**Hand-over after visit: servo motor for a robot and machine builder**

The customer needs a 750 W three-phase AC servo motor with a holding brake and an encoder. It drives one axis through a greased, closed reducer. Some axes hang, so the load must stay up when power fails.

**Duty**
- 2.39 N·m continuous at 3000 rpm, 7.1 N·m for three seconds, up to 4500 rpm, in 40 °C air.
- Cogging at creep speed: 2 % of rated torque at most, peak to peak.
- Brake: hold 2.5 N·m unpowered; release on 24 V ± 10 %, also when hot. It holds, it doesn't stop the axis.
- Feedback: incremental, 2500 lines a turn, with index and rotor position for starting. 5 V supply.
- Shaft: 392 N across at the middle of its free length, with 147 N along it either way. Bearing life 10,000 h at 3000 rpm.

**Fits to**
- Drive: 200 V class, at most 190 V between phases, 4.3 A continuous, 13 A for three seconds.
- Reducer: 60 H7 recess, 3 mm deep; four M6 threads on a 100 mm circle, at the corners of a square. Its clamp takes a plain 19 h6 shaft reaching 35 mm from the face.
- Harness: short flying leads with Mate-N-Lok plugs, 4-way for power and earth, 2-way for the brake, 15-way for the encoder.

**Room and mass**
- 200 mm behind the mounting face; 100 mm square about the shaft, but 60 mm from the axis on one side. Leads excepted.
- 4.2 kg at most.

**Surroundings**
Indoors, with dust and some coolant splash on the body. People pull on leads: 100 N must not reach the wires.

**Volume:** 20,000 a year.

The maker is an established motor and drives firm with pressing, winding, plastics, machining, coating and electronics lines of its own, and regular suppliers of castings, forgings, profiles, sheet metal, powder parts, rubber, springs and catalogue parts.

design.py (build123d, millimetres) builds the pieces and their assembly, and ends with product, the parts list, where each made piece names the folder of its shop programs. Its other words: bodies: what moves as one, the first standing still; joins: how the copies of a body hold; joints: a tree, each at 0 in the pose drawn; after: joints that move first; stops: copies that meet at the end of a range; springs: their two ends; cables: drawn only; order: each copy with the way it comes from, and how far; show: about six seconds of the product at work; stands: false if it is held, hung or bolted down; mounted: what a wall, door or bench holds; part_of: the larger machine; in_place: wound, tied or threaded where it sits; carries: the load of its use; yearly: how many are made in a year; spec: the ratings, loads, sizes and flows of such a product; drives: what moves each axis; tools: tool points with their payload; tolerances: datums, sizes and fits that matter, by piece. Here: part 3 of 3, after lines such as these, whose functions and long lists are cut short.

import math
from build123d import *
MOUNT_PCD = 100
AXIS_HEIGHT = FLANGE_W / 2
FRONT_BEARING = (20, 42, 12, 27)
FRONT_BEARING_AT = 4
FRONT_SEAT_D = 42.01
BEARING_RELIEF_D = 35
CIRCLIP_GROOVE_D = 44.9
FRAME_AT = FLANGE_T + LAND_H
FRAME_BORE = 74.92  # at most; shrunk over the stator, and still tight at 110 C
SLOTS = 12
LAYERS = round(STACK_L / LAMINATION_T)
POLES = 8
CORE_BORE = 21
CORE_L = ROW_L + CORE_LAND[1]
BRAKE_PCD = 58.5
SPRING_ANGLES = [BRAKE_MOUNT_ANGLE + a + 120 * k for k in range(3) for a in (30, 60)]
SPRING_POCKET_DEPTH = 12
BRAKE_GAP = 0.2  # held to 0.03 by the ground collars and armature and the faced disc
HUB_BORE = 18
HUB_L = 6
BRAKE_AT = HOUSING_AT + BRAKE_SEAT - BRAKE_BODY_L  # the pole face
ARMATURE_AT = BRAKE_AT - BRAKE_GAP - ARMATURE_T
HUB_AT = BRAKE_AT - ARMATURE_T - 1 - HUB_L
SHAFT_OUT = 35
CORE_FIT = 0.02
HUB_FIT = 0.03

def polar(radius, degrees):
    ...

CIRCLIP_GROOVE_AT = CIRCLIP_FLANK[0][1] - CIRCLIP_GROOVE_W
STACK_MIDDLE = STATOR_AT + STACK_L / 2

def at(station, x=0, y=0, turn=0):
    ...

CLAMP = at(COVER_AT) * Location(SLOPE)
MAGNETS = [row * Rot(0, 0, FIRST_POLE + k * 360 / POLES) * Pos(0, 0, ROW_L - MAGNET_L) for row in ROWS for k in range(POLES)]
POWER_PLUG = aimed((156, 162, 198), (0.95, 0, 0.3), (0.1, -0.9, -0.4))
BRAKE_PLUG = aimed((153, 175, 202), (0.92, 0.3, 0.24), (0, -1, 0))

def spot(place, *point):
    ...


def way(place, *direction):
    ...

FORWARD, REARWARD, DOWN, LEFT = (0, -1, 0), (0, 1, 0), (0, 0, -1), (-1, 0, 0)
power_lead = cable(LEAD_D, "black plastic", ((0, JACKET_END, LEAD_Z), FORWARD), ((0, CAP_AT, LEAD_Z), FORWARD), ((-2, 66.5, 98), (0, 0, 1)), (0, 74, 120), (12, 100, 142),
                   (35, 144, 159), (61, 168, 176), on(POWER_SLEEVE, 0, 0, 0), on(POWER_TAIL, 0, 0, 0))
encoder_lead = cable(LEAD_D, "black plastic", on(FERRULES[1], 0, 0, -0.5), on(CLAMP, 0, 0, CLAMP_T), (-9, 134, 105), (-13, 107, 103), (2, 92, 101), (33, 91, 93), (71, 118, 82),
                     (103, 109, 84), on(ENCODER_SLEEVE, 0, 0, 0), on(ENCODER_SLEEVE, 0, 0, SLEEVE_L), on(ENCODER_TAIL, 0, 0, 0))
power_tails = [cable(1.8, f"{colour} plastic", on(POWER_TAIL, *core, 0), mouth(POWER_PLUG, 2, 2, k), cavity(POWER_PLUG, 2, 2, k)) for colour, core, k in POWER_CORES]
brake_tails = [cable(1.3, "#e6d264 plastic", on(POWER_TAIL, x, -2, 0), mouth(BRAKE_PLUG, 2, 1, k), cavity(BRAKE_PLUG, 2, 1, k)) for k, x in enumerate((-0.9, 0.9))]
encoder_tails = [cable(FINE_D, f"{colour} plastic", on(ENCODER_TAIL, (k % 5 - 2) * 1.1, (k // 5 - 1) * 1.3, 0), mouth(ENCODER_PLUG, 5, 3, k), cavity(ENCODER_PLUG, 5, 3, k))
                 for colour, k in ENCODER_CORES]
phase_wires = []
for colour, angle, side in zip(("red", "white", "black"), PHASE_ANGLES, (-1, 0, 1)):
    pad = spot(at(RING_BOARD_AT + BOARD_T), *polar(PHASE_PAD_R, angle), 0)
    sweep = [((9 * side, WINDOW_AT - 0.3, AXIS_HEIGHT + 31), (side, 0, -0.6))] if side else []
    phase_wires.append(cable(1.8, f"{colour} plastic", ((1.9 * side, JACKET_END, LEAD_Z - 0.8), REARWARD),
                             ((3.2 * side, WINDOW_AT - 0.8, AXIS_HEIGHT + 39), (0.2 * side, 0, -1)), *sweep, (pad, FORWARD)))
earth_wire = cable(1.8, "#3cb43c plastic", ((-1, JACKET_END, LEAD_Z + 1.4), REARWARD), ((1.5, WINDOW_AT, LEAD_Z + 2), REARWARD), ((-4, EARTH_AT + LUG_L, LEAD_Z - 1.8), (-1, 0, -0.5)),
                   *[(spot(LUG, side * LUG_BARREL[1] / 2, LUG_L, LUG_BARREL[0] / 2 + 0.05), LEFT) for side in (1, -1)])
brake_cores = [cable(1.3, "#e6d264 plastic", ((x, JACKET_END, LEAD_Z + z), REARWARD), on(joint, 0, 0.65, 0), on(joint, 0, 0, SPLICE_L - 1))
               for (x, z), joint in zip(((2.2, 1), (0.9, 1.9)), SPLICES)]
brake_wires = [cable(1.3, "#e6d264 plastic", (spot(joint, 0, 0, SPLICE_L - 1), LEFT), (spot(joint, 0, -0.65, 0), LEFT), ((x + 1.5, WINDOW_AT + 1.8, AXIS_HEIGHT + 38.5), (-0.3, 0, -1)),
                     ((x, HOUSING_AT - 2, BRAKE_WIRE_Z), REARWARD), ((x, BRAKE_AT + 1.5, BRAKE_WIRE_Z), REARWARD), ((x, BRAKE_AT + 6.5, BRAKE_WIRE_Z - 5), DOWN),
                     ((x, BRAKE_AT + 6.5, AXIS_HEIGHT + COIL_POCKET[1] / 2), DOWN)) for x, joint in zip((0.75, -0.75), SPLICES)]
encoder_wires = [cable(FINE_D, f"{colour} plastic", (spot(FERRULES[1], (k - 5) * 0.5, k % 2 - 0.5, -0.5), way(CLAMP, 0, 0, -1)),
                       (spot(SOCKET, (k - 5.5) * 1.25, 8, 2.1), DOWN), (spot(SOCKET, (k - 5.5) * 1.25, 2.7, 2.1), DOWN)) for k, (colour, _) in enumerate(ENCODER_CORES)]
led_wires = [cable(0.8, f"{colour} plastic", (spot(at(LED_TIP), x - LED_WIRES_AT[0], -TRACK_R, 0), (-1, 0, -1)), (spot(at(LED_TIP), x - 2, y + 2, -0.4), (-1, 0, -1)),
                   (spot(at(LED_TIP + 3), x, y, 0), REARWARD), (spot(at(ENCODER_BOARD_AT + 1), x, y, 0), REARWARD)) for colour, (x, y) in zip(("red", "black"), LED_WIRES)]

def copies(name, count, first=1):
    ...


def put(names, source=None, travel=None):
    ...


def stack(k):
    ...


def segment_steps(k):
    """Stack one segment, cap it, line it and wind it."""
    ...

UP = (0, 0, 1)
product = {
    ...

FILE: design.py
    # Every machine screw but the earth's goes in with thread-locking sealant, which also shuts the cap's two through threads;
    # both spigots of the frame take liquid gasket. Neither is listed as a join
    "joins": [
        *[[a, b, "glue"] for k in range(SLOTS) for a, b in zip(stack(k), stack(k)[1:])],  # bonding varnish
        *[[stack(k)[LAYERS // 2], stack(k - 1 if k else SLOTS - 1)[LAYERS // 2], "weld"] for k in range(SLOTS)],  # a laser seam along each joint's groove, listed at its middle sheet
        [stack(0)[LAYERS // 2], "Frame-1", "press"],  # the frame is shrunk over the whole welded ring, listed at one of its sheets
        *[["Stator resin-1", name, "glue"] for name in ("Frame-1", "Ring board-1", *copies("Stator coil", SLOTS))], ["Stator pin-1", "Frame-1", "press"],
        *[[f"Stator coil-{k + 1}", "Ring board-1", "solder"] for k in range(SLOTS)],
        *[[name, "Shaft-1", "press"] for name in (*copies("Rotor core", 2), "Front bearing inner ring-1", "Rear bearing inner ring-1", "Brake hub-1")],
        *[[f"Magnet-{k + 1}", f"Rotor core-{k // POLES + 1}", "glue"] for k in range(2 * POLES)],
        *[["Magnet band-1", name, "glue"] for name in copies("Magnet", 2 * POLES)],
        ["Dust seal-1", "Brake housing-1", "press"], ["Window bush-1", "Frame-1", "press"], ["Board plug-1", "Board socket-1", "snap"],
        ["Retaining ring-1", "Flange-1", "snap"],  # it springs open, and wedges between the groove's flank and the bearing
        ["Potting-1", "Brake body-1", "glue"], ["Potting-1", "Brake coil-1", "glue"],
        ["Code disc-1", "Encoder hub-1", "glue"], ["Encoder LED-1", "Encoder base-1", "glue"],
        ["Board socket-1", "Encoder board-1", "solder"], ["Encoder sensor-1", "Encoder board-1", "solder"],
    ],
    "joints": [
        {"name": "brake lift", "type": "slide", "on": "motor", "moves": "armature", "at": [0, ARMATURE_AT, AXIS_HEIGHT], "axis": [0, 1, 0], "range": [0, BRAKE_GAP]},
        {"name": "shaft", "type": "hinge", "on": "motor", "moves": "rotor", "at": [0, 0, AXIS_HEIGHT], "axis": [0, -1, 0], "after": {"brake lift": BRAKE_GAP}},
    ],
    "stops": [{"joint": "brake lift", "at": 0, "between": ["Armature-1", "Friction disc-1"]}, {"joint": "brake lift", "at": BRAKE_GAP, "between": ["Armature-1", "Brake body-1"]}],
    "springs": [{"copy": f"Brake spring-{k + 1}", "from": ["motor", list(spot(at(BRAKE_AT), *polar(BRAKE_PCD / 2, a), SPRING_POCKET_DEPTH))],
                 "to": ["armature", list(spot(at(BRAKE_AT), *polar(BRAKE_PCD / 2, a), -BRAKE_GAP))]} for k, a in enumerate(SPRING_ANGLES)],
    # All twelve coils drive both rows of eight magnets, which are north and south in turn; 4500 rpm at most
    "drives": [{"joint": "shaft", "by": ["Stator coil-1", "Magnet-1"], "rated": 2.39, "peak": 7.1, "speed": 27000, "brake": True}],
    "tools": [{"on": "Shaft-1", "at": [0, -SHAFT_OUT / 2, AXIS_HEIGHT], "payload_kg": 40}],
    # Rails, all from the cabinet, which holds the fuses and the overload trip, and whose stop button cuts the inverter and drops the brake's relay:
    #   200 V class inverter, up to 190 V between phases, 4.3 A (13 A for 3 s): power plug, 0.75 mm2 red, white and black cores, ring board, four coils a phase in star;
    #     the motor takes 126 V at its rated point, and about 180 V both for peak torque at 3000 rpm and for rated torque at 4500 rpm
    #   earth: power plug, green core, lug on the frame
    #   brake relay, 24 V, 0.32 A: brake plug, yellow pair, splices under the cap, brake coil
    #   drive's 5 V, 0.15 A: encoder plug, encoder lead, board plug, encoder board, and from the sensor's current control two wires to the LED
    #   A, B, Z and serial commutation go back to the drive's encoder input as four RS-422 pairs in the same lead
    "cables": [power_lead, *power_tails, *brake_tails, *phase_wires, earth_wire, *brake_cores, *brake_wires, encoder_lead, *encoder_tails, *encoder_wires, *led_wires],
    "order": [
        put("Frame-1"), put("Stator pin-1", UP, 10),
        *[{"group": f"segment {k + 1}", "steps": segment_steps(k)} for k in range(SLOTS)],
        # The segments are closed round a mandrel and welded; the frame is heated to 200 C, which gives 0.23 of play, and its pin finds the second tooth's groove
        {"group": "core", "steps": [put("@segment 1"), *[put(f"@segment {k + 1}", REARWARD, 75) for k in range(1, SLOTS)]]},
        {"group": "stator", "steps": [put("@core"), put("Ring board-1", REARWARD, 15)]},
        put("@stator", REARWARD, 100), put("Window bush-1", UP, 10),
        # The phase cores are soldered on through the frame's open end and lacquered, and the winding is potted under vacuum
        {"put": ["Stator resin-1"], "in_place": "poured"},
        put("Earth lug-1", UP, 10), put("Earth washer-1", UP, 10), put("Earth screw-1", UP, 15),
        # The banded rotor is magnetised with a north pole over the key, and balanced on the cores' lands
        {"group": "rotor", "steps": [
            put("Shaft-1"), put("Rotor key-1", UP, 10), put("Rotor core-1", REARWARD, 145), put("Rotor core-2", REARWARD, 115),
            *[put(f"Magnet-{k + 1}", way(place, 1, 0, 0), 15) for k, place in enumerate(MAGNETS)],
            {"put": ["Magnet band-1"], "in_place": "wound"}]},
        # Each bearing goes onto the shaft against a sleeve on its inner ring, the front one through the flange's hole
        {"group": "flange", "steps": [
            put("Flange-1"), put(["Front bearing outer ring-1", "Front bearing inner ring-1"], REARWARD, 25), put("Retaining ring-1", REARWARD, 15), put("@rotor", REARWARD, 60)]},
        put("@flange", FORWARD, 170), put(copies("Flange screw", 4), FORWARD, 20),
        put("Brake hub-1", REARWARD, 70),
        # A square plug centres the disc until the springs clamp it
        {"group": "brake", "steps": [
            put("Brake body-1"), put("Brake coil-1", FORWARD, 25), {"put": ["Potting-1"], "in_place": "poured"}, put(copies("Brake spring", 6), FORWARD, 20),
            put("Armature-1", FORWARD, 10), put(copies("Brake collar", 3), FORWARD, 10), put("Friction disc-1", FORWARD, 10), put("Brake plate-1", FORWARD, 10),
            put(copies("Plate screw", 3), FORWARD, 20)]},
        # The brake slides onto its hub in view and by hand force, and its wires are drawn out through the frame's window; turning the shaft brings its threads under the housing's holes
        put("@brake", REARWARD, 70), put(["Rear bearing outer ring-1", "Rear bearing inner ring-1"], REARWARD, 35),
        {"group": "housing", "steps": [put("Brake housing-1"), put("Wave washer-1", FORWARD, 50)]},
        put("@housing", REARWARD, 70), put(copies("Housing washer", 4), REARWARD, 10), put(copies("Housing screw", 4), REARWARD, 55),
        put(copies("Brake screw", 3), REARWARD, 30), put("Dust seal-1", REARWARD, 25),
        put("Cap gasket-1", UP, 10), put(copies("Brake splice", 2), UP, 10),
        {"group": "cap", "steps": [put("Power cap-1"), put("Power grommet-1", DOWN, 15), put("Lead ferrule-1", DOWN, 15)]},
        put("@cap", UP, 15), put(copies("Cap screw", 2), UP, 20),
        {"group": "base", "steps": [put("Encoder base-1"), put("Encoder LED-1", FORWARD, 15)]},
        put("@base", REARWARD, 20), put(copies("Base washer", 3), REARWARD, 15), put(copies("Base screw", 3), REARWARD, 25),
        # The hub is screwed tight on a running arbor of the shaft's size, so that its play lies to one side, as it will on the shaft.
        # Under a microscope the disc's tracks are centred on the arbor's axis within 0.005 and its index is turned to INDEX_ANGLE from the set screw; then its glue is cured by light
        {"group": "disc", "steps": [put("Encoder hub-1"), put("Code disc-1", REARWARD, 10)]},
        put("@disc", REARWARD, 15),

        {"group": "board", "steps": [put("Encoder board-1"), put("Encoder sensor-1", FORWARD, 10), put("Board socket-1", REARWARD, 10)]},
        put("@board", REARWARD, 10), put(copies("Board screw", 3), REARWARD, 15),
        # The hub is drawn back by its neck until the disc meets a feeler of SENSOR_GAP on the sensor, and is locked on the shaft's flat.
        # Then the motor is back-driven, and the base is eased and turned in its slots until the U track's edges lie on the zeros of the U winding's voltage
        put("Hub screw-1", UP, 25), put("Board plug-1", UP, 15),
        # Grommets, clamp and sleeves are threaded on their leads beforehand, and the ferrules and plugs crimped on
        put("Cover gasket-1", REARWARD, 30), put("Encoder grommet-1", UP, 15), put("Lead ferrule-2", REARWARD, 15),
        put("Encoder cover-1", REARWARD, 35), put(copies("Cover screw", 4), REARWARD, 40),
        put("Lead clamp-1", way(CLAMP, 0, 0, 1), 10), put(copies("Clamp screw", 2), way(CLAMP, 0, 0, 1), 15),
        put(copies("Lead sleeve", 2), UP, 15), put("Brake plug-1", way(BRAKE_PLUG, 0, 0, 1), 30), put("Power plug-1", way(POWER_PLUG, 0, 0, 1), 30), put("Encoder plug-1", (1, 0, 0), 30),
    ],
    "show": [{"move": {"brake lift": BRAKE_GAP}, "seconds": 0.3}, {"move": {"shaft": 1080}, "seconds": 2.4}, {"move": {"shaft": 990}, "seconds": 0.6},
             {"move": {"shaft": 900}, "seconds": 0.6}, {"move": {"shaft": 0}, "seconds": 1.8}, {"move": {"brake lift": 0}, "seconds": 0.3}],
    "tolerances": {
        # The front seat lies within 20 k6: its inner ring carries a push on the shaft by its fit
        # The cores and the brake hub carry their torque by their fits, which stay 0.006 and 0.014 tight at least
        "Shaft": {"features": [{"at": [FRONT_BEARING[0] / 2, 0, FRONT_BEARING_AT + FRONT_BEARING[2] / 2], "size": "js5"},
                               {"at": [(CORE_BORE + CORE_FIT) / 2, 0, STACK_MIDDLE], "size": "js5"},
                               {"at": [(HUB_BORE + HUB_FIT) / 2, 0, HUB_AT + HUB_L / 2], "size": "js5"}]},
        "Rotor core": {"features": [{"at": [CORE_BORE / 2, 0, CORE_L / 2], "size": "H5"}]},
        "Frame": {"features": [{"at": [FRAME_BORE / 2, 0, STACK_MIDDLE - FRAME_AT], "size": [-0.02, 0]}]},
        # The ring's groove is placed from the bearing seat's floor
        "Flange": {"datums": [[(BEARING_RELIEF_D + FRONT_SEAT_D) / 4, 0, FRONT_BEARING_AT], [FRONT_SEAT_D / 2, 0, FRONT_BEARING_AT + FRONT_BEARING[2] / 2]],
                   "features": [{"at": [(FRONT_SEAT_D + CIRCLIP_GROOVE_D) / 4, 0, CIRCLIP_GROOVE_AT], "place": 0.02}]},
    },
    "carries": [{"on": ["Shaft-1"], "newtons": 392}],
    "stands": False,
    "mounted": ["Flange-1"],
    "part_of": "robot or machine axis",
    "spec": {
        "grams": 3600,
        "volts": 200, "watts": 750,  # the inverter's class; the brake has its own 24 V and the encoder 5 V
        "mates": [["Flange-1", f"PCD {MOUNT_PCD}"]],
        "loads": [{"joint": "shaft", "newton_metres": 7.1}, {"on": "Shaft-1", "newtons": 147, "way": [0, 1, 0], "at": [0, -SHAFT_OUT, AXIS_HEIGHT]}],
    },
}
